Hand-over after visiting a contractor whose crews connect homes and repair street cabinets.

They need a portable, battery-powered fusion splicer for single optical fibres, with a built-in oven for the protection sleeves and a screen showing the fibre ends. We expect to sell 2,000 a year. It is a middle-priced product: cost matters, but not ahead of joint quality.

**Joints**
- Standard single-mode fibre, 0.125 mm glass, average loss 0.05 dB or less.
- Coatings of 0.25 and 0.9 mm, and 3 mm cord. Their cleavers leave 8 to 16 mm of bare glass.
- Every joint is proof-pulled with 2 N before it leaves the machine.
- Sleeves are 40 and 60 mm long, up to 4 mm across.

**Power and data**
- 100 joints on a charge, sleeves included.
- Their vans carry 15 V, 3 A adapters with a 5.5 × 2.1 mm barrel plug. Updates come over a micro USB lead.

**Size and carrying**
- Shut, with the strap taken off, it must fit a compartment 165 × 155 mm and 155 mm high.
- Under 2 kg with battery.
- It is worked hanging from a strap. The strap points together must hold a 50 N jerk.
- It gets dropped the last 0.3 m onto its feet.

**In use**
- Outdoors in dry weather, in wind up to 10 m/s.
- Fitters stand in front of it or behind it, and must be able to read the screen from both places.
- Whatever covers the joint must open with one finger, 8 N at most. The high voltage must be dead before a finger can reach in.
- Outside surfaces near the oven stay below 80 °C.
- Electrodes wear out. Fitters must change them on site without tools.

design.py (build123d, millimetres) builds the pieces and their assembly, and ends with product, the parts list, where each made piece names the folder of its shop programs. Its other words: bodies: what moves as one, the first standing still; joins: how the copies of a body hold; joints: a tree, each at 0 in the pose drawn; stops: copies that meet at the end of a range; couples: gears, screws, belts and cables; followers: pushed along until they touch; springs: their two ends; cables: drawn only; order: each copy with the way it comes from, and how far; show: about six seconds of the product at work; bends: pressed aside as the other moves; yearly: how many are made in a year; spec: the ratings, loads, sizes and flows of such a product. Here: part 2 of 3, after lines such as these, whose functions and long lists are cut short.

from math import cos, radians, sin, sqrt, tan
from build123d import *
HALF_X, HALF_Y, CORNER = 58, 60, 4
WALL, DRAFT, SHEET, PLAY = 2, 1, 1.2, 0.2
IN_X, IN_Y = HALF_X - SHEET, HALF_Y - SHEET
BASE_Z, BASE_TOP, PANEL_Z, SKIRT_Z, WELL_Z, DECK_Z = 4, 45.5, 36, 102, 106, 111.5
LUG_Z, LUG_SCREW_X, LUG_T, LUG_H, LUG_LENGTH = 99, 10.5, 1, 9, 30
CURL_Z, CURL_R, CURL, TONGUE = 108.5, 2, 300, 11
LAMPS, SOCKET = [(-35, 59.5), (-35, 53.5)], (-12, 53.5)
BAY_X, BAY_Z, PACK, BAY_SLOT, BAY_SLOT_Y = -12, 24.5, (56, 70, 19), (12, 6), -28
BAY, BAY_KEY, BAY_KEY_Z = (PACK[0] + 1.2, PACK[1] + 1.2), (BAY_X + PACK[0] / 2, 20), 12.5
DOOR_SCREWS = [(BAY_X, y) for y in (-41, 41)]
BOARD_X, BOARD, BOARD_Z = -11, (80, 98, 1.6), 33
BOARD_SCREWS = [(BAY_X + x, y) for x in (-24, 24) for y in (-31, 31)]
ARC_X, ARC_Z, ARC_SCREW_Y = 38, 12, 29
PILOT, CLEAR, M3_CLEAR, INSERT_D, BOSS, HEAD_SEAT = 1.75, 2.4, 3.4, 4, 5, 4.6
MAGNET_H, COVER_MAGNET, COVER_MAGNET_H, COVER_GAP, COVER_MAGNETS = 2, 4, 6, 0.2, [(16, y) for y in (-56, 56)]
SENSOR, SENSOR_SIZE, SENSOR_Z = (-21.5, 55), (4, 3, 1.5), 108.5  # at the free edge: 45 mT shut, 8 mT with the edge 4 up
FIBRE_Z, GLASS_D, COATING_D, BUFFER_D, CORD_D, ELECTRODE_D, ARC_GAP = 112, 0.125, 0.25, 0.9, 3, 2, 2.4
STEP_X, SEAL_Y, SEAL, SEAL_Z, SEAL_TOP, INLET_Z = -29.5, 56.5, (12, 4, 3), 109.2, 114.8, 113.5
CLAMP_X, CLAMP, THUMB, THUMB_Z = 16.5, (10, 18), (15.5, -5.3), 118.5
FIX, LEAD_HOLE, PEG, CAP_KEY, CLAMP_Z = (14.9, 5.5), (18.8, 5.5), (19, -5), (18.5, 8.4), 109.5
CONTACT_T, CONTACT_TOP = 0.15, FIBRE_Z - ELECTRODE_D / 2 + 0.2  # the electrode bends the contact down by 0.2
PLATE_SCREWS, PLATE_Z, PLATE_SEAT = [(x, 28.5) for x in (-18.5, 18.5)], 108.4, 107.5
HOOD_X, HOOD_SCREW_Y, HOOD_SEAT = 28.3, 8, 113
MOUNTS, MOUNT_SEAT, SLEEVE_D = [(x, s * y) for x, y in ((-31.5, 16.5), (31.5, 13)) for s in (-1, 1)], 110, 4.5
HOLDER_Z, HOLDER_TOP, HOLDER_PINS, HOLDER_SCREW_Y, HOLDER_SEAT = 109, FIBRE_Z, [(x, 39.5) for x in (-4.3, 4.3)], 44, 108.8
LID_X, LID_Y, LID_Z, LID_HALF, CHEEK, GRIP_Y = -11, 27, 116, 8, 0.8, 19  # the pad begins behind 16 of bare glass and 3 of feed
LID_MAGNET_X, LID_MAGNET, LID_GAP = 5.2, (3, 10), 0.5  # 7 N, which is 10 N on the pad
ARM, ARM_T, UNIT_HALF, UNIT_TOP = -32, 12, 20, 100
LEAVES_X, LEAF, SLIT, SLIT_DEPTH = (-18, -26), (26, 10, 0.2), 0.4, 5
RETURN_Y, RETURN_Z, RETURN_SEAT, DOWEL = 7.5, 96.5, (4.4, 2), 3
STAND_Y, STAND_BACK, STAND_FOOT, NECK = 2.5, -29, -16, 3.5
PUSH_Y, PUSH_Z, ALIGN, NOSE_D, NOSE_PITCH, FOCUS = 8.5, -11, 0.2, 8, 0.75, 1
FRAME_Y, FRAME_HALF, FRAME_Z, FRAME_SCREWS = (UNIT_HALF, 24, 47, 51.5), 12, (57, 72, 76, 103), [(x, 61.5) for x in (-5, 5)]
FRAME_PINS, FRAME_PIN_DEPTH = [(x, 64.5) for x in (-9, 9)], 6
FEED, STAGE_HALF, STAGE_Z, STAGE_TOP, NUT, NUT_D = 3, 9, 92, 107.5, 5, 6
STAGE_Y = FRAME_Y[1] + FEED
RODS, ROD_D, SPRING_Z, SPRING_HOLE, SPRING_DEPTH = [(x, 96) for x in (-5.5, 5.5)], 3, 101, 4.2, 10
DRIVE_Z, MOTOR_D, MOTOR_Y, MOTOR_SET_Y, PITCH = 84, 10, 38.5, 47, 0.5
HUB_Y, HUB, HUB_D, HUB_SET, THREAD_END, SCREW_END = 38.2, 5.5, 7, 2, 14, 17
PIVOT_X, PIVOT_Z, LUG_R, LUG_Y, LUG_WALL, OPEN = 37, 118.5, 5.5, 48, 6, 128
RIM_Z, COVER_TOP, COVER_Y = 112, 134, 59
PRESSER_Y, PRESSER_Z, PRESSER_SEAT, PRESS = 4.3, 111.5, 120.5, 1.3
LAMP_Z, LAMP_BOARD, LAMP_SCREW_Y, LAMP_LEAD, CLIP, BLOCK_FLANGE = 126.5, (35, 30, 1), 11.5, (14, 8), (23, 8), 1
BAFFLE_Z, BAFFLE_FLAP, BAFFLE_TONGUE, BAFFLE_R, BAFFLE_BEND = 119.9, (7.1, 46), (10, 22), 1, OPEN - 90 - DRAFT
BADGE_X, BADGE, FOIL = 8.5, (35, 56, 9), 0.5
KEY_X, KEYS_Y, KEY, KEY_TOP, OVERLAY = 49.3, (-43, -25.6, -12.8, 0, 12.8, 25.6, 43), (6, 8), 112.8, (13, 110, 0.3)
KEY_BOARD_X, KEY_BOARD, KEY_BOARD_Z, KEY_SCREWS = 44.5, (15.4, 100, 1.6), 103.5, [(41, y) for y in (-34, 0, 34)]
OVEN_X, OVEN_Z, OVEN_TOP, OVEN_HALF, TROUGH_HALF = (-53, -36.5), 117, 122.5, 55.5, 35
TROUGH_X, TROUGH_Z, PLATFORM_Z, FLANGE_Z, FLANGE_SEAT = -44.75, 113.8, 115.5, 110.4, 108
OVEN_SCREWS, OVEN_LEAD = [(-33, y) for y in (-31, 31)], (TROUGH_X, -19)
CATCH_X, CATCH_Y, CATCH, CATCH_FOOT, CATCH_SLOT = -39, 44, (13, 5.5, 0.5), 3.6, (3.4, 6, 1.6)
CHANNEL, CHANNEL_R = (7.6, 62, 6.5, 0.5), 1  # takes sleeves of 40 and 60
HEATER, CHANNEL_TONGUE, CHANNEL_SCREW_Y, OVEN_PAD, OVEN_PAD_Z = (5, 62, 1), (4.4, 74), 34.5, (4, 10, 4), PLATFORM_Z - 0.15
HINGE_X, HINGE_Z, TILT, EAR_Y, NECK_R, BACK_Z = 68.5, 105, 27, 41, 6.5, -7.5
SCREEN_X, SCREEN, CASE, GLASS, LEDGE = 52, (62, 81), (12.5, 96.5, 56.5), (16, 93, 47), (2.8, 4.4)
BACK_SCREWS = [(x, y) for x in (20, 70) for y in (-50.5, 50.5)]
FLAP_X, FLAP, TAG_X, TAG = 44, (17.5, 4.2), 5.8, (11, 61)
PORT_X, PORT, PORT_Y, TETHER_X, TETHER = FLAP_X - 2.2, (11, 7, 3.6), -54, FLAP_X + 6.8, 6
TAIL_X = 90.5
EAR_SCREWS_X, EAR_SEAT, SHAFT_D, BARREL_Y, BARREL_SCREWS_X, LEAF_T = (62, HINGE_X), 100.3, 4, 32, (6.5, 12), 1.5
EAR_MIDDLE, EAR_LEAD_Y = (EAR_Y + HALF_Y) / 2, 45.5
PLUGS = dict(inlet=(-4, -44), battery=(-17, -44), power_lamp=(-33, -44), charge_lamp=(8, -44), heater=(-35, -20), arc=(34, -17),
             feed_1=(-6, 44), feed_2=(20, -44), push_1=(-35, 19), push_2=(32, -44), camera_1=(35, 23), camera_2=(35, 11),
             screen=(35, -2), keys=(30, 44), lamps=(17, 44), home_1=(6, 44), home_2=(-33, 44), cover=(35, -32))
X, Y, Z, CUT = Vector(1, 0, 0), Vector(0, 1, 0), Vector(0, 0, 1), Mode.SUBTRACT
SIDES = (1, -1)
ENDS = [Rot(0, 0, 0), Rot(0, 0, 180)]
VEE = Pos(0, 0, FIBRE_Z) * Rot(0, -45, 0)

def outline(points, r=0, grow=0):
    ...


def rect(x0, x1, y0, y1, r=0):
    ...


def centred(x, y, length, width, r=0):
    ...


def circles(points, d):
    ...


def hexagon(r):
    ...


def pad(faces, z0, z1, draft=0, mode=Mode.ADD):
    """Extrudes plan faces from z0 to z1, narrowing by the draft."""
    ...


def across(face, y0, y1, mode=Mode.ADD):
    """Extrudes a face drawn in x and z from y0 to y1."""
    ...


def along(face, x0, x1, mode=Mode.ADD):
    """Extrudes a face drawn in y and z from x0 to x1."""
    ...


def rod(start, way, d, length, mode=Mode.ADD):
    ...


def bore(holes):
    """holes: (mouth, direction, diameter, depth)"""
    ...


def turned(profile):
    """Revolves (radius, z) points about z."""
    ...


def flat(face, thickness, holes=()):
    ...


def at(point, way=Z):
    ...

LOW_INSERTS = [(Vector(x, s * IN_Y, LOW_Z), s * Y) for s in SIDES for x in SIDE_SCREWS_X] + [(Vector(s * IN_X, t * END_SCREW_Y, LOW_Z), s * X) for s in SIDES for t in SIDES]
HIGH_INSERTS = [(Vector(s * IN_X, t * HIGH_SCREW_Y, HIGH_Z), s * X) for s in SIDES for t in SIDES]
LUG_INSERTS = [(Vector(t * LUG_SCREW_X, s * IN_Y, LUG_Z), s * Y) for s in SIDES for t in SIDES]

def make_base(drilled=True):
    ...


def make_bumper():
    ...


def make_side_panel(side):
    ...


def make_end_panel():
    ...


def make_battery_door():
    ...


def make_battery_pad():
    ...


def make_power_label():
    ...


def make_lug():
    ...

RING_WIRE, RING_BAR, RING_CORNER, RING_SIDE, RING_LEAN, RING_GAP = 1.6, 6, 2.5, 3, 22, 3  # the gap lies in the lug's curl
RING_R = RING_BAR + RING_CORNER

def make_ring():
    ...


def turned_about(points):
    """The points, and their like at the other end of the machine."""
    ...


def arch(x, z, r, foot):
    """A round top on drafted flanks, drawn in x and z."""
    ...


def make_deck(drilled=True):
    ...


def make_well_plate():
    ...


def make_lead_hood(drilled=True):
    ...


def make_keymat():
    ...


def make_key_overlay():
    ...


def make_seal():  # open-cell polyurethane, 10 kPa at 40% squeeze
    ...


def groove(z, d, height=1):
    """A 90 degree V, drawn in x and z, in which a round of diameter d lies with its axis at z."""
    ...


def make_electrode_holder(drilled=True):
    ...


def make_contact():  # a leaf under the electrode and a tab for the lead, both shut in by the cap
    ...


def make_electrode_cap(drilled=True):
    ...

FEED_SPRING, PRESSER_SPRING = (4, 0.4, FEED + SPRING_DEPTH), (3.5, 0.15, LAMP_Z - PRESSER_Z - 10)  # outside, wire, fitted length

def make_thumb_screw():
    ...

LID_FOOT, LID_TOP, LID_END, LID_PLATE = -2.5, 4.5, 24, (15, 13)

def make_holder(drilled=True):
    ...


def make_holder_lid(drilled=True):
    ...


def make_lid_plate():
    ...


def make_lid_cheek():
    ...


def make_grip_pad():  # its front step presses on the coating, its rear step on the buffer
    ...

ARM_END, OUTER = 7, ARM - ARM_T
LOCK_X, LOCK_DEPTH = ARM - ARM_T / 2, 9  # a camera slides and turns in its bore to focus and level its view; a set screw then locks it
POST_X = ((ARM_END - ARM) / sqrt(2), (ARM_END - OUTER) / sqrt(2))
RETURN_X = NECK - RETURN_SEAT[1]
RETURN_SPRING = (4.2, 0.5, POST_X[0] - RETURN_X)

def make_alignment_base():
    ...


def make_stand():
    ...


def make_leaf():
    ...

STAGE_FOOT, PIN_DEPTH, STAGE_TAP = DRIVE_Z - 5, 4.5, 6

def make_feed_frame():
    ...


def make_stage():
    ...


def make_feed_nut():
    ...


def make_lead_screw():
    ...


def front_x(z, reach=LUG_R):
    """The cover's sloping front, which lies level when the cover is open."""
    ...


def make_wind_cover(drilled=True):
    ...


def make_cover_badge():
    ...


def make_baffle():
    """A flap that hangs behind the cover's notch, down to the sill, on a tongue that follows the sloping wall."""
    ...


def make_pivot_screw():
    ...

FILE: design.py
def make_presser_block():
    pressers = [(0, s * PRESSER_Y) for s in SIDES]
    with BuildPart() as block:
        pad(centred(0, 0, 8.4, 2 * LAMP_SCREW_Y + 6, 2), LAMP_Z, LAMP_Z - BLOCK_FLANGE)
        pad(centred(0, 0, 8.4, 17.2, 2), LAMP_Z - BLOCK_FLANGE, PRESSER_SEAT - 2.5, DRAFT)
        pad(circles(pressers, 5.5), LAMP_Z, PRESSER_SEAT, DRAFT, CUT)
        pad(circles(pressers, 3.8) + circles([(0, s * LAMP_SCREW_Y) for s in SIDES], CLEAR), LAMP_Z, PRESSER_Z, mode=CUT)
    return block.part


# Oven; its lid is drawn shut
OVEN_EAR, KNUCKLE, KNUCKLE_R = 4, 5.6, 2.6
OVEN_TAPS = [((OVEN_X[0], s * OVEN_HALF, OVEN_Z), -s * Y, 2, OVEN_EAR + 0.9) for s in SIDES]

CHANNEL_SCREWS = [(TROUGH_X, s * CHANNEL_SCREW_Y) for s in SIDES]
OVEN_TAPS += [((x, y, TROUGH_Z), -Z, 2, 6.6) for x, y in CHANNEL_SCREWS]
LID_END_Y = OVEN_HALF - OVEN_EAR - 0.3
OVEN_LID_HOLES = [((OVEN_X[0], s * LID_END_Y, OVEN_Z), -s * Y, 2.25, 4.2) for s in SIDES]
WINDOW_Z = OVEN_TOP + 2.5


def make_oven_body(drilled=True):
    back, front = OVEN_X
    with BuildPart() as body:
        pad(rect(back - 0.1, front + 0.1, -OVEN_HALF, OVEN_HALF), WELL_Z, OVEN_TOP, 0.6)
        pad(rect(front - 1, STEP_X - 0.4, -56.8, 56.8), WELL_Z, FLANGE_Z, DRAFT)
        for s in SIDES:
            # platforms for the clamps, with a post in front and a hinge ear behind
            pad(rect(back - 2, front + 2, s * TROUGH_HALF, s * (OVEN_HALF + 1)), OVEN_TOP, PLATFORM_Z, DRAFT, CUT)
            pad(rect(front - 5.5, front, s * (OVEN_HALF - OVEN_EAR), s * (OVEN_HALF - 0.1)), PLATFORM_Z, 121, DRAFT)
            with BuildPart(mode=Mode.PRIVATE) as ear:
                across(arch(back, OVEN_Z, KNUCKLE_R, WELL_Z), s * 50, s * 57)
                pad(rect(-60, -45, s * (OVEN_HALF - OVEN_EAR - 0.1), s * (OVEN_HALF + 0.1)), WELL_Z, OVEN_TOP, 0.6, Mode.INTERSECT)
            add(ear.part)
            pad(rect(back - 4, back + KNUCKLE_R + 0.4, s * (LID_END_Y - KNUCKLE - 0.4), s * (OVEN_HALF - OVEN_EAR - 0.1)), PLATFORM_Z, OVEN_Z - KNUCKLE_R - 0.3, mode=CUT)
            pad(centred(CATCH_X, s * CATCH_Y, 2.1, 10.1), PLATFORM_Z, PLATFORM_Z - 1, mode=CUT)
            pad(centred(front + 6, s * MOUNTS[1][1], 11.5, 9.4, 1), FLANGE_Z, WELL_Z, -DRAFT, CUT)
        pad(centred(TROUGH_X, 0, CHANNEL[0] + 1, CHANNEL_TONGUE[1] + 1.4), OVEN_TOP, TROUGH_Z, DRAFT, CUT)
        pad(rect(back + WALL, front - WALL, 2.5 - OVEN_HALF, OVEN_HALF - 2.5, 1), WELL_Z, TROUGH_Z - 2.3, DRAFT, CUT)
        # the heater lies on three thin ribs; between them 2 mm of air part the channel from the outer walls
        pad(centred(TROUGH_X, 0, HEATER[0] + PLAY, HEATER[1] + PLAY), TROUGH_Z, TROUGH_Z - HEATER[2], mode=CUT)
        pad([rect(back + WALL + PLAY, front - WALL - PLAY, s * y0, s * y1) for s in SIDES for y0, y1 in ((0.6, 23), (24.2, HEATER[1] / 2 + 0.5))], WELL_Z, OVEN_TOP - 1.5, DRAFT, CUT)
        pad(circles(CHANNEL_SCREWS, 4.6), TROUGH_Z - 2.3, TROUGH_Z - 5.8, DRAFT)
        pad(circles(OVEN_SCREWS, CLEAR), WELL_Z, FLANGE_Z, mode=CUT)
        pad(circles(OVEN_SCREWS, HEAD_SEAT), FLANGE_Z, FLANGE_SEAT, mode=CUT)
        if drilled:
            bore(OVEN_TAPS)
    return body.part


def make_oven_lid(drilled=True):
    back, front = OVEN_X
    roof, top, lean, inner = 126, 128, 0.1, TROUGH_HALF + 0.5
    with BuildPart() as lid:
        pad(rect(back + lean, front - lean, -TROUGH_HALF - 1, TROUGH_HALF + 1), OVEN_TOP + 0.5, WINDOW_Z)
        pad(centred(TROUGH_X, 0, 7.5, 63), OVEN_TOP, WINDOW_Z, mode=CUT)
        skirt = [(-2.2, OVEN_Z + 0.6), (-0.6, OVEN_Z + 0.6), (-0.5, OVEN_TOP + 0.5), (1, OVEN_TOP + 0.5), (1, WINDOW_Z), (-2.05, WINDOW_Z)]
        across(outline([(back + x, z) for x, z in skirt]), -TROUGH_HALF, TROUGH_HALF)
        for s in SIDES:
            # end clamp: a hollow block under a flat finger plate
            with BuildPart(mode=Mode.PRIVATE) as block:
                across(outline([(back, OVEN_Z), (front - lean, OVEN_Z), (front, roof), (back + lean, roof)]), -OVEN_HALF, OVEN_HALF)
                ends = [(inner + lean, OVEN_Z), (LID_END_Y, OVEN_Z), (LID_END_Y + lean, roof), (inner, roof), (inner, WINDOW_Z)]
                along(outline([(s * y, z) for y, z in ends]), back, front, Mode.INTERSECT)
            add(block.part)
            outer = 60 if s < 0 else 63
            pad(outline([(x, s * y) for x, y in ((back + lean, inner), (front, inner), (front + 0.5, CATCH_Y + 1), (front + 3.5, CATCH_Y + 6), (front + 3.5, outer), (back + lean, outer))], 1.5), roof, top)
            pad(centred(front - 4.8, s * CATCH_Y, 1.6, 3.5), roof, top, mode=CUT)
            pad(rect(back + KNUCKLE_R + lean, front - 3.6, s * (inner + WALL), s * (LID_END_Y - WALL)), OVEN_Z, roof, DRAFT, CUT)
            pad(centred(TROUGH_X, s * CATCH_Y, OVEN_PAD[0] + PLAY, 13.4), roof, OVEN_PAD_Z + OVEN_PAD[2], 0.6)
            # knuckle, with a heel that stops the open lid on the body
            with BuildPart(mode=Mode.PRIVATE) as knuckle:
                pad(rect(back - 5, back + KNUCKLE_R, s * (LID_END_Y - KNUCKLE), s * LID_END_Y), OVEN_Z, OVEN_Z + 2.9)
                rod((back, s * LID_END_Y, OVEN_Z), -s * Y, 2 * KNUCKLE_R, KNUCKLE)
            add(knuckle.part)
        # lever by which the fibre pulls the lid shut
        pad(rect(back + 2, back + 6.5, 59, 62.7), roof, OVEN_Z - 10, 3)
        if drilled:
            bore(OVEN_LID_HOLES)
    return lid.part


def make_oven_pad():  # soft silicone sponge, 50 kPa at 25% squeeze, into which a 0.9 buffer sinks
    return flat(centred(0, 0, *OVEN_PAD[:2], 0.5), OVEN_PAD[2])


def make_oven_window():
    return flat(centred(0, 0, 17, 2 * TROUGH_HALF, 1), 1.5)


def bent(path, t, r):
    """The section of a strip of thickness t along a middle line, with bends of inner radius r."""
    with BuildSketch(mode=Mode.PRIVATE) as sketch:
        with BuildLine():
            FilletPolyline(*path, radius=r + t / 2)
        trace(line_width=t)
    return sketch.face()


def make_striker():
    width, height, t = CATCH
    with BuildPart() as striker:
        across(bent([(t / 2, height), (t / 2, -t / 2), (-CATCH_FOOT, -t / 2)], t, t), -width / 2, width / 2)
        along(centred(0, *CATCH_SLOT), 0, t, CUT)
    return striker.part


def channel_tongues():  # screwed down, they clamp the heater under the channel; the holes leave 0.4 for the heat's 0.3
    return (centred(0, 0, *CHANNEL_TONGUE, 0.5) - circles([(0, s * CHANNEL_SCREW_Y) for s in SIDES], CLEAR)).face()


def make_heater_channel():
    width, length, height, t = CHANNEL
    x = (width - t) / 2
    with BuildPart() as channel:
        across(bent([(-x, height), (-x, t / 2), (x, t / 2), (x, height)], t, CHANNEL_R), -length / 2, length / 2)
        add(flat(channel_tongues(), t))
    return channel.part


# Display
def case_outline(inset=0):
    top, foot, half = CASE
    neck = EAR_Y - 0.4
    with BuildSketch(mode=Mode.PRIVATE) as sketch:
        add(rect(top + inset, foot - inset, inset - half, half - inset, 7 - inset))
        add(rect(inset - NECK_R, top + 5, inset - neck, neck - inset))
    return sketch.face()


def case_form(wall=0):
    top, foot, half = CASE
    with BuildPart() as neck:
        pad(rect(wall - NECK_R, top + 5, wall - EAR_Y + 0.4, EAR_Y - 0.4 - wall), BACK_Z, NECK_R - wall, DRAFT)
        fillet(neck.edges().filter_by(Axis.Y).group_by(Axis.Z)[-1].sort_by(Axis.X)[0], NECK_R - wall - 0.2)
    with BuildPart() as form:
        pad(rect(top + wall, foot - wall, wall - half, half - wall, 7 - wall), BACK_Z, NECK_R - wall, DRAFT)
        if not wall:
            chamfer(form.edges().group_by(Axis.Z)[-1], 1.5)
        add(neck.part)
    return form.part

def make_display_case():
    back, under, mouth = BACK_Z + SHEET, NECK_R - WALL, SHEET - CASE[2]
    barrels = [(x, s * BARREL_Y) for s in SIDES for x in BARREL_SCREWS_X]
    with BuildPart() as case:
        add(case_form())
        add(case_form(WALL), mode=CUT)
        pad(rect(GLASS[0] - 1.5, GLASS[1] + 2, -GLASS[2] - 1.5, GLASS[2] + 1.5, 5), under, LEDGE[0])
        pad(circles(BACK_SCREWS, BOSS + 0.3), under, back, DRAFT)
        pad([rect(BARREL_SCREWS_X[0] - BOSS / 2, BARREL_SCREWS_X[1] + BOSS / 2 + 0.5, s * BARREL_Y - BOSS / 2, s * BARREL_Y + BOSS / 2, 2) for s in SIDES], under, -2, DRAFT)
        pad(rect(GLASS[0] - 0.3, GLASS[1] + 0.3, -GLASS[2] - 0.3, GLASS[2] + 0.3, 4.3), LEDGE[1], NECK_R, mode=CUT)
        pad([centred(SCREEN_X, 0, *SCREEN), centred(TAIL_X, 0, 2, 14, 0.5)], LEDGE[0], LEDGE[1], mode=CUT)  # the slot passes the touch glass's tail
        pad(centred(TAG_X, 0, TAG[0] + PLAY, TAG[1] + PLAY, 1.5), NECK_R, NECK_R - 0.4, mode=CUT)
        pad(circles(BACK_SCREWS, PILOT + 0.05), back, under - 0.5, 0.6, CUT)
        pad(circles(barrels, PILOT + 0.05), -2, under - 0.5, 0.6, CUT)
        # notches for the hinge shafts and the flap
        pad([centred(0, s * (EAR_Y - 1.5), SHAFT_D + 0.8, 4) for s in SIDES], BACK_Z, SHAFT_D / 2 + PLAY, DRAFT, CUT)
        pad(centred(FLAP_X, 1 - CASE[2], FLAP[0] + 0.2, 4), BACK_Z, back + FLAP[1], DRAFT, CUT)
        pad(rect(FLAP_X - FLAP[0] / 2 - 2.5, FLAP_X, -CASE[2] - 1, mouth - 0.2), BACK_Z, back + FLAP[1] - 0.4, DRAFT, CUT)  # room for a fingernail
        # a wall behind the flap and a box that holds the data socket on all sides, shut by the back plate
        pad(rect(FLAP_X - FLAP[0] / 2 - 1, FLAP_X + FLAP[0] / 2 + 1, mouth - 0.1, PORT_Y + 0.1), under, back, 0.6)
        pad(rect(PORT_X - PORT[0] / 2 - 1.5, PORT_X + PORT[0] / 2 + 1.5, PORT_Y - 0.5, PORT_Y + PORT[1] + 1.7), under, back, 0.6)
        pad(rect(PORT_X - PORT[0] / 2 - 0.1, PORT_X + PORT[0] / 2 + 0.1, PORT_Y, PORT_Y + PORT[1] + PLAY), back, back + PORT[2], 0.6, CUT)
        pad([centred(PORT_X + s * 3, PORT_Y + 3.6, 4.8, 6.6) for s in SIDES], back, LEDGE[0], 0.6, CUT)
        pad([centred(PORT_X, PORT_Y, 8.8, 4), centred(PORT_X, PORT_Y + PORT[1], 3, 5)], back, back + PORT[2], 0.6, CUT)
        pad(centred(TETHER_X, PORT_Y, 1.9, 4), back, back + 1.8, mode=CUT)
    return case.part


def make_display_back():
    with BuildPart() as back:
        pad(case_outline(WALL + PLAY), 0, SHEET)
        pad(rect(FLAP_X - FLAP[0] / 2 + PLAY, FLAP_X + FLAP[0] / 2 - PLAY, -CASE[2], 5 - CASE[2]), 0, SHEET)
        pad(circles(BACK_SCREWS, CLEAR), 0, SHEET, mode=CUT)
    return back.part


def make_display_tag():
    return flat(centred(0, 0, *TAG, 1.4), FOIL)


def make_port_flap():
    """Squeezed 0.1 a side into its notch; a nail gets under its bevelled end, and a tether with a head keeps it."""
    x0, x1, face, mouth = FLAP_X - FLAP[0] / 2 - 0.2, FLAP_X + FLAP[0] / 2 + 0.2, -CASE[2], SHEET - CASE[2]
    head = PORT_Y + TETHER
    with BuildPart() as flap:
        pad(outline([(x0, face), (x1, face), (x1, mouth), (x0 + 1.2, mouth), (x0, face + 0.6)]), 0, FLAP[1] + 0.05)
        pad([rect(TETHER_X - 0.8, TETHER_X + 0.8, mouth, head), rect(TETHER_X - 1.7, TETHER_X + 1.7, head, head + 1.5)], 0, 1.6)
    return flap.part


def make_hinge_cap():
    half, foot = (HALF_Y - EAR_Y) / 2, SKIRT_Z - 4
    screws = [(x, 0) for x in EAR_SCREWS_X]
    with BuildPart() as cap:
        pad(rect(HALF_X + 0.3, HINGE_X + NECK_R, -half, half), SKIRT_Z, foot, DRAFT)
        fillet(cap.edges().filter_by(Axis.Y).group_by(Axis.Z)[0].sort_by(Axis.X)[-1], 3.4)
        pad([rect(HALF_X + 2, HINGE_X + 2, s * 4, s * (half - 2), 1) for s in SIDES], SKIRT_Z, foot + WALL, mode=CUT)
        pad(circles(screws, BOSS), SKIRT_Z, HINGE_Z - LEAF_T / 2)
        pad(circles(screws, CLEAR), foot, HINGE_Z, mode=CUT)
        pad(circles(screws, HEAD_SEAT), foot, EAR_SEAT, mode=CUT)
    return cap.part


# Boards
def make_control_board():
    return flat(centred(0, 0, *BOARD[:2], 2), BOARD[2], circles([(x - BOARD_X, y) for x, y in BOARD_SCREWS], 2.7))


def make_key_board():
    return flat(centred(0, 0, *KEY_BOARD[:2], 1), KEY_BOARD[2], circles([(x - KEY_BOARD_X, y) for x, y in KEY_SCREWS], 2.7))


def make_lamp_board():
    return flat(centred(0, 0, *LAMP_BOARD[:2], 1), LAMP_BOARD[2], circles([(0, s * LAMP_SCREW_Y) for s in SIDES], 2.7))


# Bought parts, by their outside sizes
def stepped(*steps, hole=0):
    """A round part along z from (diameter, from, to) steps."""
    with BuildPart() as part:
        for d, z0, z1 in steps:
            pad(circles([(0, 0)], d), z0, z1)
        if hole:
            pad(circles([(0, 0)], hole), -100, 100, mode=CUT)
    return part.part


def coil(outer, wire, length):
    return stepped((outer, 0, length), hole=outer - 2 * wire)


def screw(d, length, head, height, crown=0.9):
    with BuildPart() as part:
        add(stepped((d, -length, 0), (head, 0, height)))
        fillet(part.edges().sort_by(Axis.Z)[-1], crown)
        pad(hexagon(0.38 * d), height, 0.3 * height, mode=CUT)
    return part.part


def brick(length, width, height, r=0):
    return flat(centred(0, 0, length, width, r), height)


def make_socket():
    with BuildPart() as socket:
        add(stepped((10, 0, 2), (8, -8, 0), (6.5, -13, -8)))
        rod((0, 0, 2), -Z, 5.6, 10, CUT)  # takes a 5.5 x 2.1 barrel plug
    return socket.part


def make_lamp():
    with BuildPart() as lamp:
        turned([(0, 0), (1.9, 0), (1.9, 1), (1.5, 1), (1.5, 3.9), (1, 4.8), (0, 5.2)])
        pad([centred(x, 0, 0.5, 0.5) for x in (-1.25, 1.25)], 0, -4)
    return lamp.part


BUTTON = CLAMP_X + CLAMP[0] / 2 - ARC_GAP / 2  # the button stops on the holder and so sets the gap


def make_electrode():
    with BuildPart() as electrode:
        turned([(0, 0), (0.1, 0), (ELECTRODE_D / 2, 4), (ELECTRODE_D / 2, BUTTON + 1.5), (0, BUTTON + 1.5)])
    return electrode.part


def make_electrode_button():
    with BuildPart() as button:
        turned([(ELECTRODE_D / 2, BUTTON), (3.5, BUTTON), (3.5, BUTTON + 2.6), (0, BUTTON + 2.6), (0, BUTTON + 1.5), (ELECTRODE_D / 2, BUTTON + 1.5)])
    return button.part


def make_v_groove():
    front, back, horn = 2.2, 6.8, 0.8
    with BuildPart() as block:
        pad(rect(-3.5, 3.5, front, back), -NECK, 0)
        pad([centred(x, PRESSER_Y, 2, 1.4) for x in (-3, 3)], -1, 0, mode=CUT)
        pad([rect(-2.5, 2.5, front, PRESSER_Y - 1.3), rect(-2.5, 2.5, PRESSER_Y + 1.3, back)], 0, horn)  # either side of the presser the V rises to a mouth 1.8 wide
        across(groove(0, GLASS_D), 0, back + 1, CUT)  # for standard 0.125 fibre
    return block.part


def make_presser():
    collar = PRESSER_SEAT - PRESSER_Z
    return stepped((1.6, 0, 1.8), (3.6, 1.8, collar), (5, collar, collar + 1), (2.6, collar + 1, LAMP_Z - PRESS - PRESSER_Z))


def make_camera():
    return stepped((6, -26, -18), (NOSE_D - 1.2, ARM, -26), (NOSE_D - 0.01, OUTER - FOCUS, ARM), (14, OUTER - FOCUS - 14, OUTER - FOCUS))


def make_battery():
    with BuildPart() as pack:
        pad(centred(BAY_X, 0, *PACK[:2], 6), BASE_Z, BASE_Z + PACK[2])
        pad(centred(*BAY_KEY, 4.8, WALL + 0.8), BAY_KEY_Z - 0.5, BAY_Z, mode=CUT)
    return pack.part


def make_data_socket():
    with BuildPart() as socket:
        pad([rect(-PORT[0] / 2, PORT[0] / 2, 0.1, PORT[1] + 0.1), rect(-4.2, 4.2, -1.1, 0.1)], 0, PORT[2])
        across(centred(0, PORT[2] / 2, 6.9, 1.85), -1.1, 4, CUT)  # takes a micro USB plug
    return socket.part


def make_actuator():
    with BuildPart() as body:
        add(stepped((NOSE_D, OUTER, ARM), (10, OUTER - 22, OUTER)))
        rod((0, 0, ARM), -Z, 3, 9, CUT)
    return body.part


def make_motor():
    with BuildPart() as body:
        add(stepped((MOTOR_D - 0.04, -18, 0)))
        rod((0, 0, 0), -Z, 3, 4, CUT)
    return body.part


def make_motor_shaft():
    with BuildPart() as shaft:
        add(stepped((2.96, -4, 4)))
        pad(rect(1, 2, -2, 2), 0.5, 4, mode=CUT)
    return shaft.part


def make_arc_module():
    with BuildPart() as module:
        pad(centred(0, 0, 24, 50, 2), BASE_Z + WALL - ARC_Z, 12)
        pad(centred(0, 0, 10, 2 * ARC_SCREW_Y + 7, 2), 0, 1.5)
        pad(circles([(0, s * ARC_SCREW_Y) for s in SIDES], CLEAR), 0, 1.5, mode=CUT)
    return module.part


def make_cable_clip():
    with BuildPart() as clip:
        pad(centred(0, 0, 6, 6, 1), 0, -3.5)
        rod((-3, 0, -1.8), X, 2, 6, CUT)
    return clip.part


def make_battery_contact():
    with BuildPart() as contact:
        pad(centred(0, 0, BAY_SLOT[0] - 0.4, BAY_SLOT[1] - 0.4, 1), 0, WALL)
        pad(centred(0, 0, BAY_SLOT[0] + 4, BAY_SLOT[1] + 2, 1), 0, -0.8)
        pad(circles([(x, 0) for x in (-3, 0, 3)], 1.5), -0.8, BASE_Z + PACK[2] - BAY_Z)
    return contact.part


def make_hinge_barrel():
    with BuildPart() as barrel:
        rod((0, -5, 0), Y, 7, 10)
        pad(rect(0, BARREL_SCREWS_X[1] + 3, -5, 5), -2 - LEAF_T, -2)
        bore([((0, -5, 0), Y, SHAFT_D, 10)] + [((x, 0, 0), -Z, CLEAR, 4) for x in BARREL_SCREWS_X])
    return barrel.part


def make_hinge_shaft():  # hollow, for the screen's lead
    with BuildPart() as shaft:
        rod((0, BARREL_Y - 5, 0), Y, SHAFT_D - 0.02, EAR_Y + 3.3 - BARREL_Y + 5)
        pad(rect(EAR_SCREWS_X[0] - HINGE_X - 2.6, 3.7, EAR_Y + 2.5, HALF_Y - 2.7), -LEAF_T / 2, LEAF_T / 2)
        rod((0, 0, 0), Y, 2.6, EAR_LEAD_Y + 2, CUT)
        pad(circles([(x - HINGE_X, EAR_MIDDLE) for x in EAR_SCREWS_X], CLEAR), -3, 3, mode=CUT)
    return shaft.part


HOOK_WIRE, HOOK_BAR, WEBBING = 2.6, -35, (15, 1.4)


def make_snap_hook():
    """Hangs from its origin; the swivel eye's bar lies along y."""
    with BuildPart() as hook:
        loops = [(Rot(0, 0, 40), [(-3.5, 0), (3.5, 0), (7.5, -6), (4, -24), (-4, -24), (-7.5, -6)], 3.5), (Rot(0, 0, 90), [(-5, -28), (5, -28), (10.5, -31), (10.5, HOOK_BAR), (-10.5, HOOK_BAR), (-10.5, -31)], 1.6)]
        for turn, points, r in loops:
            path = turn * (Plane.XZ * outline(points, r).outer_wire())
            add(Solid.sweep(Face(Wire.make_circle(HOOK_WIRE / 2, Plane(path @ 0, z_dir=path % 0))), path))
        rod((0, 0, -24), -Z, 5, 4)
    return hook.part


RING_AT = Pos(0, HALF_Y + LUG_T + CURL_R, CURL_Z - CURL_R + RING_WIRE / 2) * Rot(RING_LEAN, 0, 0)
HOOK_AT = Pos((RING_AT * Pos(0, 0, -RING_CORNER - RING_SIDE - RING_R)).position) * Rot(8, 0, 0) * Pos(0, 0, (RING_WIRE + HOOK_WIRE) / 2 + 0.5)


def make_strap():
    width, t = WEBBING
    bar = HOOK_AT * Pos(0, 0, HOOK_BAR)
    eye, way = bar.position, Plane(bar).y_dir
    near, far = (Vector(eye.X, s * eye.Y, eye.Z) for s in (-1, 1))
    stations = [(near + (-1.6, 0, -1.4), (0, way.Y, -way.Z)), ((-25, -77, 45), (0, 1, 0)), ((-60, -78, 25), (0, 1, -0.3)), ((-97, -66, 11), (0.3, 0.6, -1)), ((-122, -48, 8), (0, 0, -1)), ((-124, -26, 8), (0.2, -0.1, -1)),
                ((-108, 2, 7), (-0.7, 0.5, -1)), ((-88, 32, 8), (-0.3, 0.2, -1)), ((-66, 68, 12), (-0.3, -0.5, -1)), ((-30, 76, 36), (0, -1, -0.2)), (far + (-1.6, 0, -1.4), (0, -way.Y, -way.Z))]
    middle = Edge.make_spline([Vector(p) for p, _ in stations], parameters=list(range(len(stations))))
    edge = Edge.make_spline([Vector(p) + Vector(w).normalized() for p, w in stations], parameters=list(range(len(stations))))
    sections = []
    for k in range(41):
        p, q = (Vector(e.geom_adaptor().Value(k / 4)) for e in (middle, edge))
        run = middle.tangent_at(p)
        sections.append(Plane(p, x_dir=(q - p) - run * (q - p).dot(run), z_dir=run) * centred(0, 0, width, t).outer_wire())
    with BuildPart() as strap:
        add(Solid.make_loft(sections))
        for centre, s in ((near, -1), (far, 1)):
            axis = Vector(0, way.Y, s * way.Z)
            rod(centre - axis * (width / 2 + 0.3), axis, HOOK_WIRE + 2 * t + 0.4, width + 0.6)
            rod(centre - axis * 9, axis, HOOK_WIRE + 0.1, 18, CUT)
    return strap.part


def swung(x, z, angle):
    return Pos(x, 0, z) * Rot(0, angle, 0) * Pos(-x, 0, -z)


COVER = swung(PIVOT_X, PIVOT_Z, OPEN)
OVEN_LID = swung(OVEN_X[0], OVEN_Z, -90)
DISPLAY = Pos(HINGE_X, 0, HINGE_Z) * Rot(0, 90 - TILT, 0)
LIDS = [Pos(LID_X, s * LID_Y, LID_Z) for s in SIDES]
PIVOTS = [at((PIVOT_X, s * (LUG_Y + LUG_WALL), PIVOT_Z), s * Y) for s in SIDES]
UNITS = [end * VEE for end in ENDS]
DRIVE = Plane((0, 0, DRIVE_Z), x_dir=X, z_dir=-Y).location
UPRIGHT = Rot(90, 0, 0)

if __name__ == "__main__":
    short, long = screw(2.2, 6.5, 4.2, 1.8), screw(2.2, 9.5, 4.2, 1.8)
    insert, magnet = stepped((INSERT_D, -4, 0), hole=3), stepped((COVER_MAGNET, 0, COVER_MAGNET_H))
    panel, cheek, leaf, seal = make_end_panel(), make_lid_cheek(), make_leaf(), make_seal()

    def each(places, piece):
        return [place * piece for place in places]

    def at_ends(piece, place=Location()):
        return [end * place * piece for end in ENDS]

    assembly = Compound(children=[
        Location() * make_base(),  # Base-1
        Location() * make_bumper(),  # Bumper-1
        Location() * make_side_panel(-1),  # Left panel-1
        Location() * make_side_panel(1),  # Right panel-1
        *at_ends(panel, Plane((IN_X, 0, PANEL_Z), x_dir=Y, z_dir=X).location),  # End panel
        *each([at(p, way) for p, way in LOW_INSERTS + HIGH_INSERTS + LUG_INSERTS], insert),  # Insert
        *each([at(p + way * SHEET, way) for p, way in LOW_INSERTS + HIGH_INSERTS], screw(3, 6, 5.7, 1.65)),  # Panel screw
        *each([at(p + way * (SHEET + LUG_T), way) for p, way in LUG_INSERTS], screw(3, 6, 5.5, 3, 0.3)),  # Lug screw
        *at_ends(make_lug(), Pos(0, HALF_Y, LUG_Z)),  # Lug
        *at_ends(make_ring(), RING_AT),  # Ring
        *at_ends(make_snap_hook(), HOOK_AT),  # Snap hook
        Location() * make_strap(),  # Strap-1
        Pos(0, -HALF_Y, 0) * UPRIGHT * make_power_label(),  # Power label-1
        at((SOCKET[0], -HALF_Y - OVERLAY[2], SOCKET[1]), -Y) * make_socket(),  # DC socket-1
        Pos(SOCKET[0], 4 - IN_Y, SOCKET[1]) * UPRIGHT * flat(hexagon(7.5), 4, circles([(0, 0)], 8)),  # Socket nut-1
        *each([at((x, 1 - IN_Y, z), -Y) for x, z in LAMPS], make_lamp()),  # Panel lamp
        Location() * make_battery(),  # Battery-1
        Pos(BAY_X, 0, BAY_Z - 2) * make_battery_pad(),  # Battery pad-1
        Pos(BAY_X, BAY_SLOT_Y, BAY_Z) * make_battery_contact(),  # Battery contact-1
        Pos(0, 0, BASE_Z - SHEET) * make_battery_door(),  # Battery door-1
        *each([at((x, y, BASE_Z), -Z) for x, y in DOOR_SCREWS], insert),  # Door insert
        *each([at((x, y, BASE_Z - SHEET), -Z) for x, y in DOOR_SCREWS], screw(3, 6, 5.7, 1.65)),  # Door screw
        Pos(ARC_X, 0, ARC_Z) * make_arc_module(),  # Arc module-1
        *each([Pos(ARC_X, s * ARC_SCREW_Y, ARC_Z + 1.5) for s in SIDES], short),  # Module screw
        Pos(BOARD_X, 0, BOARD_Z) * make_control_board(),  # Control board-1
        *each([Pos(x, y, BOARD_Z + BOARD[2]) for x, y in BOARD_SCREWS], short),  # Board screw
        Location() * make_deck(),  # Deck-1
        *each([Pos(x, y, DECK_Z - COVER_MAGNET_H) for x, y in COVER_MAGNETS] + [COVER * Pos(x, y, DECK_Z + COVER_GAP) for x, y in COVER_MAGNETS], magnet),  # Cover magnet
        *each([Pos(0, s * SEAL_Y, SEAL_Z) for s in SIDES] + [COVER * Pos(0, s * SEAL_Y, SEAL_TOP - SEAL[2]) for s in SIDES], seal),  # Inlet seal
        Location() * make_keymat(),  # Keymat-1
        Pos(KEY_X, 0, DECK_Z - OVERLAY[2]) * make_key_overlay(),  # Key overlay-1
        Pos(KEY_BOARD_X, 0, KEY_BOARD_Z) * make_key_board(),  # Key board-1
        *each([at((x, y, KEY_BOARD_Z), -Z) for x, y in KEY_SCREWS], short),  # Key screw
        Location() * make_lead_hood(),  # Lead hood-1
        Pos(*SENSOR, SENSOR_Z) * brick(*SENSOR_SIZE),  # Cover sensor-1
        *each([Pos(HOOD_X, s * HOOD_SCREW_Y, HOOD_SEAT) for s in SIDES], short),  # Hood screw
        VEE * make_alignment_base(),  # Alignment base-1
        *each([Pos(x, y, UNIT_TOP) for x, y in MOUNTS], stepped((SLEEVE_D + 0.04, 0, MOUNT_SEAT - UNIT_TOP), hole=3.2)),  # Unit sleeve
        *each([Pos(x, y, MOUNT_SEAT) for x, y in MOUNTS], screw(3, 16, 5.7, 1.65)),  # Unit screw
        *each([unit * Plane((x + LEAF[2] / 2, STAND_Y, ARM - SLIT_DEPTH), x_dir=Z, z_dir=-X).location for unit in UNITS for x in LEAVES_X], leaf),  # Leaf
        *each(UNITS, make_stand()),  # Stand
        *at_ends(coil(*RETURN_SPRING), at((RETURN_X, RETURN_Y, RETURN_Z), X)),  # Return spring
        *at_ends(stepped((DOWEL, 0, 20)), at((POST_X[1], RETURN_Y, RETURN_Z), -X)),  # Return pin
        *at_ends(make_v_groove(), Pos(0, 0, FIBRE_Z)),  # V-groove
        *each([unit * at((0, PUSH_Y, PUSH_Z), X) for unit in UNITS], make_actuator()),  # Actuator

        *each([unit * at((0, PUSH_Y, PUSH_Z), X) for unit in UNITS], stepped((2.96, ARM - 8, STAND_BACK))),  # Actuator tip
        *each([unit * at((0, 0, 0), X) for unit in UNITS], make_camera()),  # Camera
        *each([unit * at((LOCK_X, NOSE_D / 2 + 6, 0), Y) for unit in UNITS], stepped((3, -6, 0))),  # Camera screw
        *each([end * at((x, UNIT_HALF - FRAME_PIN_DEPTH, z), Y) for end in ENDS for x, z in FRAME_PINS], stepped((DOWEL, 0, 10))),  # Frame pin
        *at_ends(make_feed_frame()),  # Feed frame
        *each([end * at((x, FRAME_Y[1], z), Y) for end in ENDS for x, z in FRAME_SCREWS], screw(3, 10, 5.5, 3, 0.3)),  # Frame screw
        *each([end * at((x, FRAME_Y[0], z), Y) for end in ENDS for x, z in RODS], stepped((ROD_D - 0.04, 0, FRAME_Y[3] - FRAME_Y[0]))),  # Guide rod
        *at_ends(make_stage()),  # Stage
        *at_ends(make_feed_nut(), at((0, STAGE_Y, DRIVE_Z), Y)),  # Feed nut
        *at_ends(coil(*FEED_SPRING), at((0, FRAME_Y[1], SPRING_Z), Y)),  # Feed spring
        *at_ends(make_lead_screw(), Pos(0, HUB_Y, 0) * DRIVE),  # Lead screw
        *at_ends(stepped((2, -2.5, 0)), at((HUB_D / 2, HUB_Y - HUB_SET, DRIVE_Z), X)),  # Hub screw
        *at_ends(make_motor(), Pos(0, MOTOR_Y, 0) * DRIVE),  # Feed motor
        *at_ends(make_motor_shaft(), Pos(0, MOTOR_Y, 0) * DRIVE),  # Motor shaft
        *at_ends(stepped((3, -6, 0)), at((0, MOTOR_SET_Y, DRIVE_Z - MOTOR_D / 2 - 5.98), -Z)),  # Motor screw
        *at_ends(brick(4, 3, 2), Pos(6, STAGE_Y + NUT, FRAME_Z[2])),  # Home sensor
        *at_ends(make_well_plate()),  # Well plate
        *each([Pos(x, y, PLATE_SEAT) for x, y in turned_about(PLATE_SCREWS)], short),  # Plate screw
        *each([Pos(x, y, STAGE_TOP - PIN_DEPTH) for x, y in turned_about(HOLDER_PINS)], stepped((2, 0, 12))),  # Holder pin
        *at_ends(make_holder()),  # Holder
        *at_ends(screw(2, 6, 4, 1.6), Pos(0, HOLDER_SCREW_Y, HOLDER_SEAT)),  # Holder screw
        *each(LIDS, make_holder_lid()),  # Holder lid
        *each([lid * Pos(-LID_X, 0, LID_TOP - 0.4) for lid in LIDS], make_lid_plate()),  # Lid plate
        *each([lid * Pos(0, y, 0) * UPRIGHT for lid in LIDS for y in (LID_HALF + CHEEK, -LID_HALF)], cheek),  # Lid cheek
        *each([lid * at((0, -9, 0), Y) for lid in LIDS], stepped((2, 0, 18))),  # Lid pin
        *each([Pos(LID_MAGNET_X, s * LID_Y, z) for z in (HOLDER_TOP - MAGNET_H, HOLDER_TOP + LID_GAP) for s in SIDES], brick(*LID_MAGNET, MAGNET_H)),  # Lid magnet
        COVER * Pos(*SENSOR, RIM_Z) * stepped((3, 0, MAGNET_H)),  # Sensor magnet-1
        *at_ends(make_grip_pad()),  # Grip pad
        *at_ends(make_electrode_holder()),  # Electrode holder
        *at_ends(make_contact(), Pos(0, 0, CONTACT_TOP - CONTACT_T)),  # Contact
        *at_ends(long, Pos(*FIX, CONTACT_TOP)),  # Contact screw
        *at_ends(make_electrode(), at((ARC_GAP / 2, 0, FIBRE_Z), X)),  # Electrode
        *at_ends(make_electrode_button(), at((ARC_GAP / 2, 0, FIBRE_Z), X)),  # Electrode button
        *at_ends(make_electrode_cap()),  # Electrode cap
        *at_ends(make_thumb_screw(), Pos(*THUMB, THUMB_Z)),  # Thumb screw
        COVER * make_wind_cover(),  # Wind cover-1
        COVER * Pos(0, 0, COVER_TOP - FOIL) * make_cover_badge(),  # Cover badge-1
        COVER * Pos(front_x(BAFFLE_Z, LUG_R - WALL), 0, BAFFLE_Z) * Rot(0, -90 - DRAFT, 0) * make_baffle(),  # Baffle-1
        *each(PIVOTS, stepped((5, -LUG_WALL, 0), hole=4)),  # Pivot insert
        *each(PIVOTS, make_pivot_screw()),  # Pivot screw
        COVER * Pos(*CLIP, COVER_TOP - WALL) * make_cable_clip(),  # Cable clip-1
        COVER * Pos(0, 0, LAMP_Z + LAMP_BOARD[2]) * Rot(180, 0, 0) * make_lamp_board(),  # Lamp board-1
        COVER * make_presser_block(),  # Presser block-1
        *each([COVER * Pos(0, s * PRESSER_Y, PRESSER_Z) for s in SIDES], make_presser()),  # Presser
        *each([COVER * Pos(0, s * PRESSER_Y, PRESSER_Z + 10) for s in SIDES], coil(*PRESSER_SPRING)),  # Presser spring
        *each([COVER * at((0, s * LAMP_SCREW_Y, LAMP_Z - BLOCK_FLANGE), -Z) for s in SIDES], short),  # Lamp screw
        Location() * make_oven_body(),  # Oven body-1
        *each([Pos(x, y, FLANGE_SEAT) for x, y in OVEN_SCREWS], short),  # Oven screw
        Pos(TROUGH_X, 0, TROUGH_Z - HEATER[2]) * brick(*HEATER),  # Heater-1
        Pos(TROUGH_X, 0, TROUGH_Z) * make_heater_channel(),  # Heater channel-1
        *each([Pos(x, y, TROUGH_Z + CHANNEL[3]) for x, y in CHANNEL_SCREWS], screw(2, 5, 4, 0.6, 0.2)),  # Channel screw
        *each([Pos(CATCH_X, s * CATCH_Y, PLATFORM_Z - 1) for s in SIDES], brick(2, 10, 2)),  # Bar magnet
        OVEN_LID * make_oven_lid(),  # Oven lid-1
        *each([OVEN_LID * Pos(TROUGH_X, s * CATCH_Y, OVEN_PAD_Z) for s in SIDES], make_oven_pad()),  # Oven pad
        OVEN_LID * Pos(TROUGH_X, 0, WINDOW_Z) * make_oven_window(),  # Oven window-1
        *each([OVEN_LID * Pos(OVEN_X[1] + 0.15, s * CATCH_Y, OVEN_Z) for s in SIDES], make_striker()),  # Striker
        *each([at((OVEN_X[0], s * OVEN_HALF, OVEN_Z), s * Y) for s in SIDES], screw(2, 8, 4, 1.6)),  # Oven pivot
        DISPLAY * make_display_case(),  # Display case-1
        DISPLAY * Pos(0, 0, BACK_Z) * make_display_back(),  # Display back-1
        *each([DISPLAY * at((x, y, BACK_Z), -Z) for x, y in BACK_SCREWS], short),  # Back screw
        DISPLAY * Pos(0, 0, LEDGE[1]) * flat(rect(GLASS[0], GLASS[1], -GLASS[2], GLASS[2], 4), 1.1),  # Touch glass-1
        DISPLAY * Pos(SCREEN_X + 1, 0, LEDGE[0] - 4) * brick(SCREEN[0] + 9, SCREEN[1] + 7, 4),  # Screen-1
        DISPLAY * Pos(TAG_X, 0, NECK_R - 0.4) * make_display_tag(),  # Display tag-1
        DISPLAY * Pos(0, 0, BACK_Z + SHEET) * make_port_flap(),  # Port flap-1
        DISPLAY * Pos(PORT_X, PORT_Y, BACK_Z + SHEET) * make_data_socket(),  # Data socket-1
        *each([DISPLAY * Pos(0, s * BARREL_Y, 0) for s in SIDES], make_hinge_barrel()),  # Hinge barrel
        *each([DISPLAY * at((x, s * BARREL_Y, -2 - LEAF_T), -Z) for s in SIDES for x in BARREL_SCREWS_X], short),  # Barrel screw
        *each([Pos(HINGE_X, 0, HINGE_Z) * Rot(turn, 0, 0) for turn in (0, 180)], make_hinge_shaft()),  # Hinge shaft
        *each([Pos(0, s * EAR_MIDDLE, 0) for s in SIDES], make_hinge_cap()),  # Hinge cap
        *each([at((x, s * EAR_MIDDLE, EAR_SEAT), -Z) for s in SIDES for x in EAR_SCREWS_X], long),  # Cap screw
    ])


def made(name, material, finish, **more):
    return {name: {"folder": name.lower().replace(" ", "_"), "material": material, "finish": finish, **more}}


def bought(what, *names, finish="stainless steel", **more):
    return {name: {"bought": what, "finish": finish, **more} for name in names}


BLACK, YELLOW, PAINT, ANODISED, STEEL = "#1d1d20 plastic", "#f7b500 plastic", "#f2a900 paint", "#1d1d20 anodised", "stainless steel"
SHELL, HOT, SHEET_AL, BAR_AL = "PC-ABS", "PPS-GF40", "aluminium 5052-H32", "aluminium 6061-T6"
NOSE = [{"male": True, "d": NOSE_D, "pitch": NOSE_PITCH, "from": [0, 0, OUTER], "to": [0, 0, ARM]}]

PIECES = {
    **made("Base", SHELL, BLACK), **made("Bumper", "rubber EPDM", "black rubber"), **made("Deck", SHELL, BLACK),
    **made("Left panel", SHEET_AL, PAINT), **made("Right panel", SHEET_AL, PAINT), **made("End panel", SHEET_AL, PAINT),
    **made("Battery door", SHEET_AL, ANODISED), **made("Battery pad", "foam", "black foam"), **made("Power label", "PC", BLACK),
    **made("Lug", "stainless steel 304", STEEL), **made("Ring", "stainless spring steel 301", STEEL),
    **made("Inlet seal", "foam", "black foam"), **made("Keymat", "silicone", "black rubber"), **made("Key overlay", "PC", YELLOW),
    **made("Lead hood", SHELL, BLACK), **made("Well plate", SHELL, YELLOW),
    **made("Control board", "FR4", "green"), **made("Key board", "FR4", "green"), **made("Lamp board", "FR4", "black"),
    **made("Alignment base", BAR_AL, ANODISED), **made("Stand", BAR_AL, ANODISED), **made("Leaf", "stainless spring steel 301", STEEL, flexible=True),
    **made("Feed frame", BAR_AL, ANODISED), **made("Stage", BAR_AL, ANODISED), **made("Feed spring", "stainless steel 304", STEEL), **made("Return spring", "stainless steel 304", STEEL),
    **made("Feed nut", "brass C360", "brass", threads=[{"male": False, "d": 3, "pitch": PITCH, "from": [0, 0, 0], "to": [0, 0, NUT]}]),
    **made("Lead screw", "stainless steel 303", STEEL, threads=[{"male": True, "d": 3, "pitch": PITCH, "from": [0, 0, HUB + 1], "to": [0, 0, THREAD_END]}]),
    **made("Holder", "zinc", "#1d1d20 paint"), **made("Holder lid", "PA6-GF30", BLACK), **made("Lid plate", SHEET_AL, "aluminium"),
    **made("Lid cheek", "stainless steel 430", STEEL), **made("Grip pad", "rubber EPDM", "black rubber"),
    **made("Electrode holder", HOT, BLACK, threads=[{"male": False, "d": 3, "pitch": 0.5, "from": [*THUMB, WELL_Z], "to": [*THUMB, FIBRE_Z]}]),
    **made("Electrode cap", HOT, BLACK), **made("Contact", "phosphor bronze", "nickel", flexible=True),
    **made("Thumb screw", HOT, BLACK, threads=[{"male": True, "d": 3, "pitch": 0.5, "from": [0, 0, -12], "to": [0, 0, -6.5]}]),
    **made("Wind cover", SHELL, YELLOW), **made("Cover badge", SHEET_AL, "aluminium"), **made("Baffle", "PC", BLACK),
    **made("Pivot screw", "brass C360", "nickel", threads=[{"male": True, "d": 4, "pitch": 0.7, "from": [0, 0, -LUG_WALL], "to": [0, 0, 0]}]),
    **made("Presser block", HOT, BLACK), **made("Presser spring", "stainless steel 304", STEEL),
    **made("Oven body", HOT, BLACK), **made("Oven lid", HOT, BLACK), **made("Oven window", "PC", "clear"), **made("Oven pad", "foam", "black foam"),
    **made("Striker", "stainless steel 430", STEEL), **made("Heater channel", SHEET_AL, "#33343c paint"),
    **made("Display case", SHELL, BLACK), **made("Display back", SHEET_AL, PAINT), **made("Display tag", SHEET_AL, "aluminium"),
    **made("Port flap", "rubber EPDM", "black rubber"), **made("Hinge cap", SHELL, YELLOW),
    **bought("INSERT M3x4", "Insert", "Door insert", finish="brass"), **bought("INSERT M4x6", "Pivot insert", finish="brass"), **bought("ISO7380 M3x6", "Panel screw", "Door screw"), **bought("ISO4762 M3x6", "Lug screw"), **bought("ISO4762 M3x10", "Frame screw"),
    **bought("TAPPING 2.2x6.5", "Module screw", "Board screw", "Hood screw", "Plate screw", "Lamp screw", "Oven screw", "Key screw", "Back screw", "Barrel screw"),
    **bought("TAPPING 2.2x9.5", "Contact screw", "Cap screw"), **bought("ISO7380 M3x16", "Unit screw"),
    **bought("ISO7045 M2x6", "Holder screw"), **bought("ISO7045 M2x8", "Oven pivot"), **bought("ISO4026 M2x2.5", "Hub screw"), **bought("ISO4026 M3x6", "Motor screw", "Camera screw"),
    **bought("ISO2338 2x12", "Holder pin"), **bought("ISO2338 3x10", "Frame pin"), **bought("ISO2338 3x20", "Return pin"),
    **bought("knurled compression limiter 4.5 x 3.2 x 10", "Unit sleeve", finish="brass", material="brass", grams=0.7),
    **bought("wafer-head screw M2 x 5", "Channel screw", finish="blackened steel", material="steel", grams=0.2, threads=[{"male": True, "d": 2, "pitch": 0.4, "from": [0, 0, 0], "to": [0, 0, -5]}]),
    **bought("grooved pin 2 x 18, grooved in the middle", "Lid pin", material="steel", grams=0.4), **bought("MAGNET 3x2", "Sensor magnet", finish="nickel"),
    **bought("disc magnet 4 x 6, N52", "Cover magnet", finish="nickel", material="neodymium", grams=0.57),
    **bought("block magnet 10 x 3 x 2, N52", "Lid magnet", finish="nickel", material="neodymium", grams=0.45),
    **bought("JACK 5.5x2.1", "DC socket", finish=BLACK), **bought("ISO4035 M8x1", "Socket nut"), **bought("LED 3", "Panel lamp", finish="#b08a78 plastic"),
    **bought("bar magnet 10 x 2 x 2, samarium cobalt", "Bar magnet", finish="nickel", material="samarium cobalt", grams=0.3),
    **bought("hardened gauge pin 2.96, cut to 31.5", "Guide rod", material="steel", grams=1.7),
    **bought("swivel snap hook for 15 mm webbing", "Snap hook", finish="chrome", material="zinc", grams=6),
    **bought("carrying strap, 15 mm webbing with sewn loops", "Strap", finish="black fabric", material="webbing", grams=8),
    **bought("lithium-ion pack 11.1 V 3.4 Ah with protection board, thermistor, contact pads and key groove", "Battery", finish="blue plastic", material="PVC", grams=150),
    **bought("spring-pin battery connector, 3 poles, 5 A, 1.5 of stroke", "Battery contact", finish="gold", material="brass", grams=1),
    **bought("self-adhesive cable clip 6 x 6", "Cable clip", finish=BLACK, material="PA6", grams=0.1),
    **bought("potted arc supply 9 to 15 V 10 W, 4 kV striking, 15 mA, with two plug-in 10 kV leads", "Arc module", finish=BLACK, material="epoxy", grams=45),
    **bought("Hall switch 3.3 V with lead, on at 20 mT, off at 10 mT", "Cover sensor", finish=BLACK, material="epoxy", grams=0.2),
    **bought("reflective photo sensor 3.3 V with lead", "Home sensor", finish=BLACK, material="epoxy", grams=0.2),
    **bought("zirconia V-groove block, 90 degrees, for 0.125 fibre", "V-groove", finish="#3a66e0 plastic", material="ceramic", grams=0.6),
    **bought("alumina fibre presser 3.6 x 13.7", "Presser", finish="white plastic", material="ceramic", grams=0.45),
    **bought("tungsten splicer electrode 2 x 22 with insulating button", "Electrode", material="tungsten", grams=1.2),
    **bought("tungsten splicer electrode 2 x 22 with insulating button", "Electrode button", finish="#c9b21a plastic", material="PBT-GF30 V0", grams=0.15),
    **bought("stepper micrometer actuator 5 V 0.6 W, 20 N, 0.05 um a step, with home switch", "Actuator", material="steel", grams=14, threads=NOSE),
    **bought("stepper micrometer actuator 5 V 0.6 W, 20 N, 0.05 um a step, with home switch", "Actuator tip", material="steel", grams=0.5),
    **bought("USB 2.0 microscope camera module 5 V 0.4 W, 640 x 480, plain barrel 8 g6", "Camera", finish=ANODISED, material="aluminium", grams=9),
    **bought("geared stepper motor 10 mm, 5 V 0.6 W, 30 N mm", "Feed motor", material="steel", grams=8),
    **bought("geared stepper motor 10 mm, 5 V 0.6 W, 30 N mm", "Motor shaft", material="steel", grams=0.5),
    **bought("ceramic plate heater 12 V 20 W with thermistor and thermal fuse", "Heater", finish="white plastic", material="ceramic", grams=1.2),
    **bought("capacitive touch glass 94 x 77 x 1.1 with flex tail", "Touch glass", finish="clear", material="glass", grams=20),
    **bought("4 inch LCD module 5 V 2 W with Cortex-A7 processor, 128 MB, touch controller, USB 2.0 host and device ports", "Screen", finish="#c4cc1c plastic", material="glass", grams=45),
    **bought("micro USB socket with lead", "Data socket", material="steel", grams=1),
    **bought("hollow-shaft torque hinge 0.25 N m", "Hinge barrel", "Hinge shaft", material="steel", grams=3),
}


def copies(name, *numbers):
    """Names of copies: copies("Pin", 1, 2) gives Pin-1 and Pin-2."""
    return [f"{name}-{n}" for n in numbers or (1,)]


def pair(name):
    return copies(name, 1, 2)


def two_of(name, k):
    """The two copies at end k."""
    return copies(name, 2 * k - 1, 2 * k)


def join(how, host, *guests):
    return [[guest, host, how] for names in guests for guest in names]


def put(names, way=Z, travel=30, **more):
    return {"put": names, "from": list(way), "travel": travel, **more}


def group(name, steps, way, travel):
    return [{"group": name, "steps": steps}, put(["@" + name], way, travel)]


def point(place, x=0, y=0, z=0):
    return list((place * Pos(x, y, z)).position)


def way(place, direction):
    return (place * Pos(direction)).position - place.position


def plug(name):
    x, y = PLUGS[name]
    return ["frame", [BOARD_X + x, y, BOARD_Z + BOARD[2]], [0, 0, 1]]


def lead(d, *through, finish="black rubber"):
    return {"d": d, "finish": finish, "through": [p if isinstance(p[0], str) else ["frame", list(p[0]), list(p[1])] for p in through]}


def twin(d, *through, apart=(1, 1, 0), plus="red rubber"):
    cables = [lead(d, *through, finish=finish) for finish in (plus, "black rubber")]
    for cable, s in zip(cables, SIDES):
        cable["through"] = [[body, list(Vector(p) + Vector(apart).normalized() * s * d * 0.6), heading] for body, p, heading in cable["through"]]
    return cables


def inserted(name, inserts, first=1, **more):
    return [put(copies(name, first + n), out, 10, **more) for n, (_, out) in enumerate(inserts)]


COVER_UP, OVEN_UP, SCREEN_UP = way(COVER, Z), way(OVEN_LID, Z), way(DISPLAY, Z)
LID_OPEN, DISPLAY_RANGE = 110, [-22, 180]
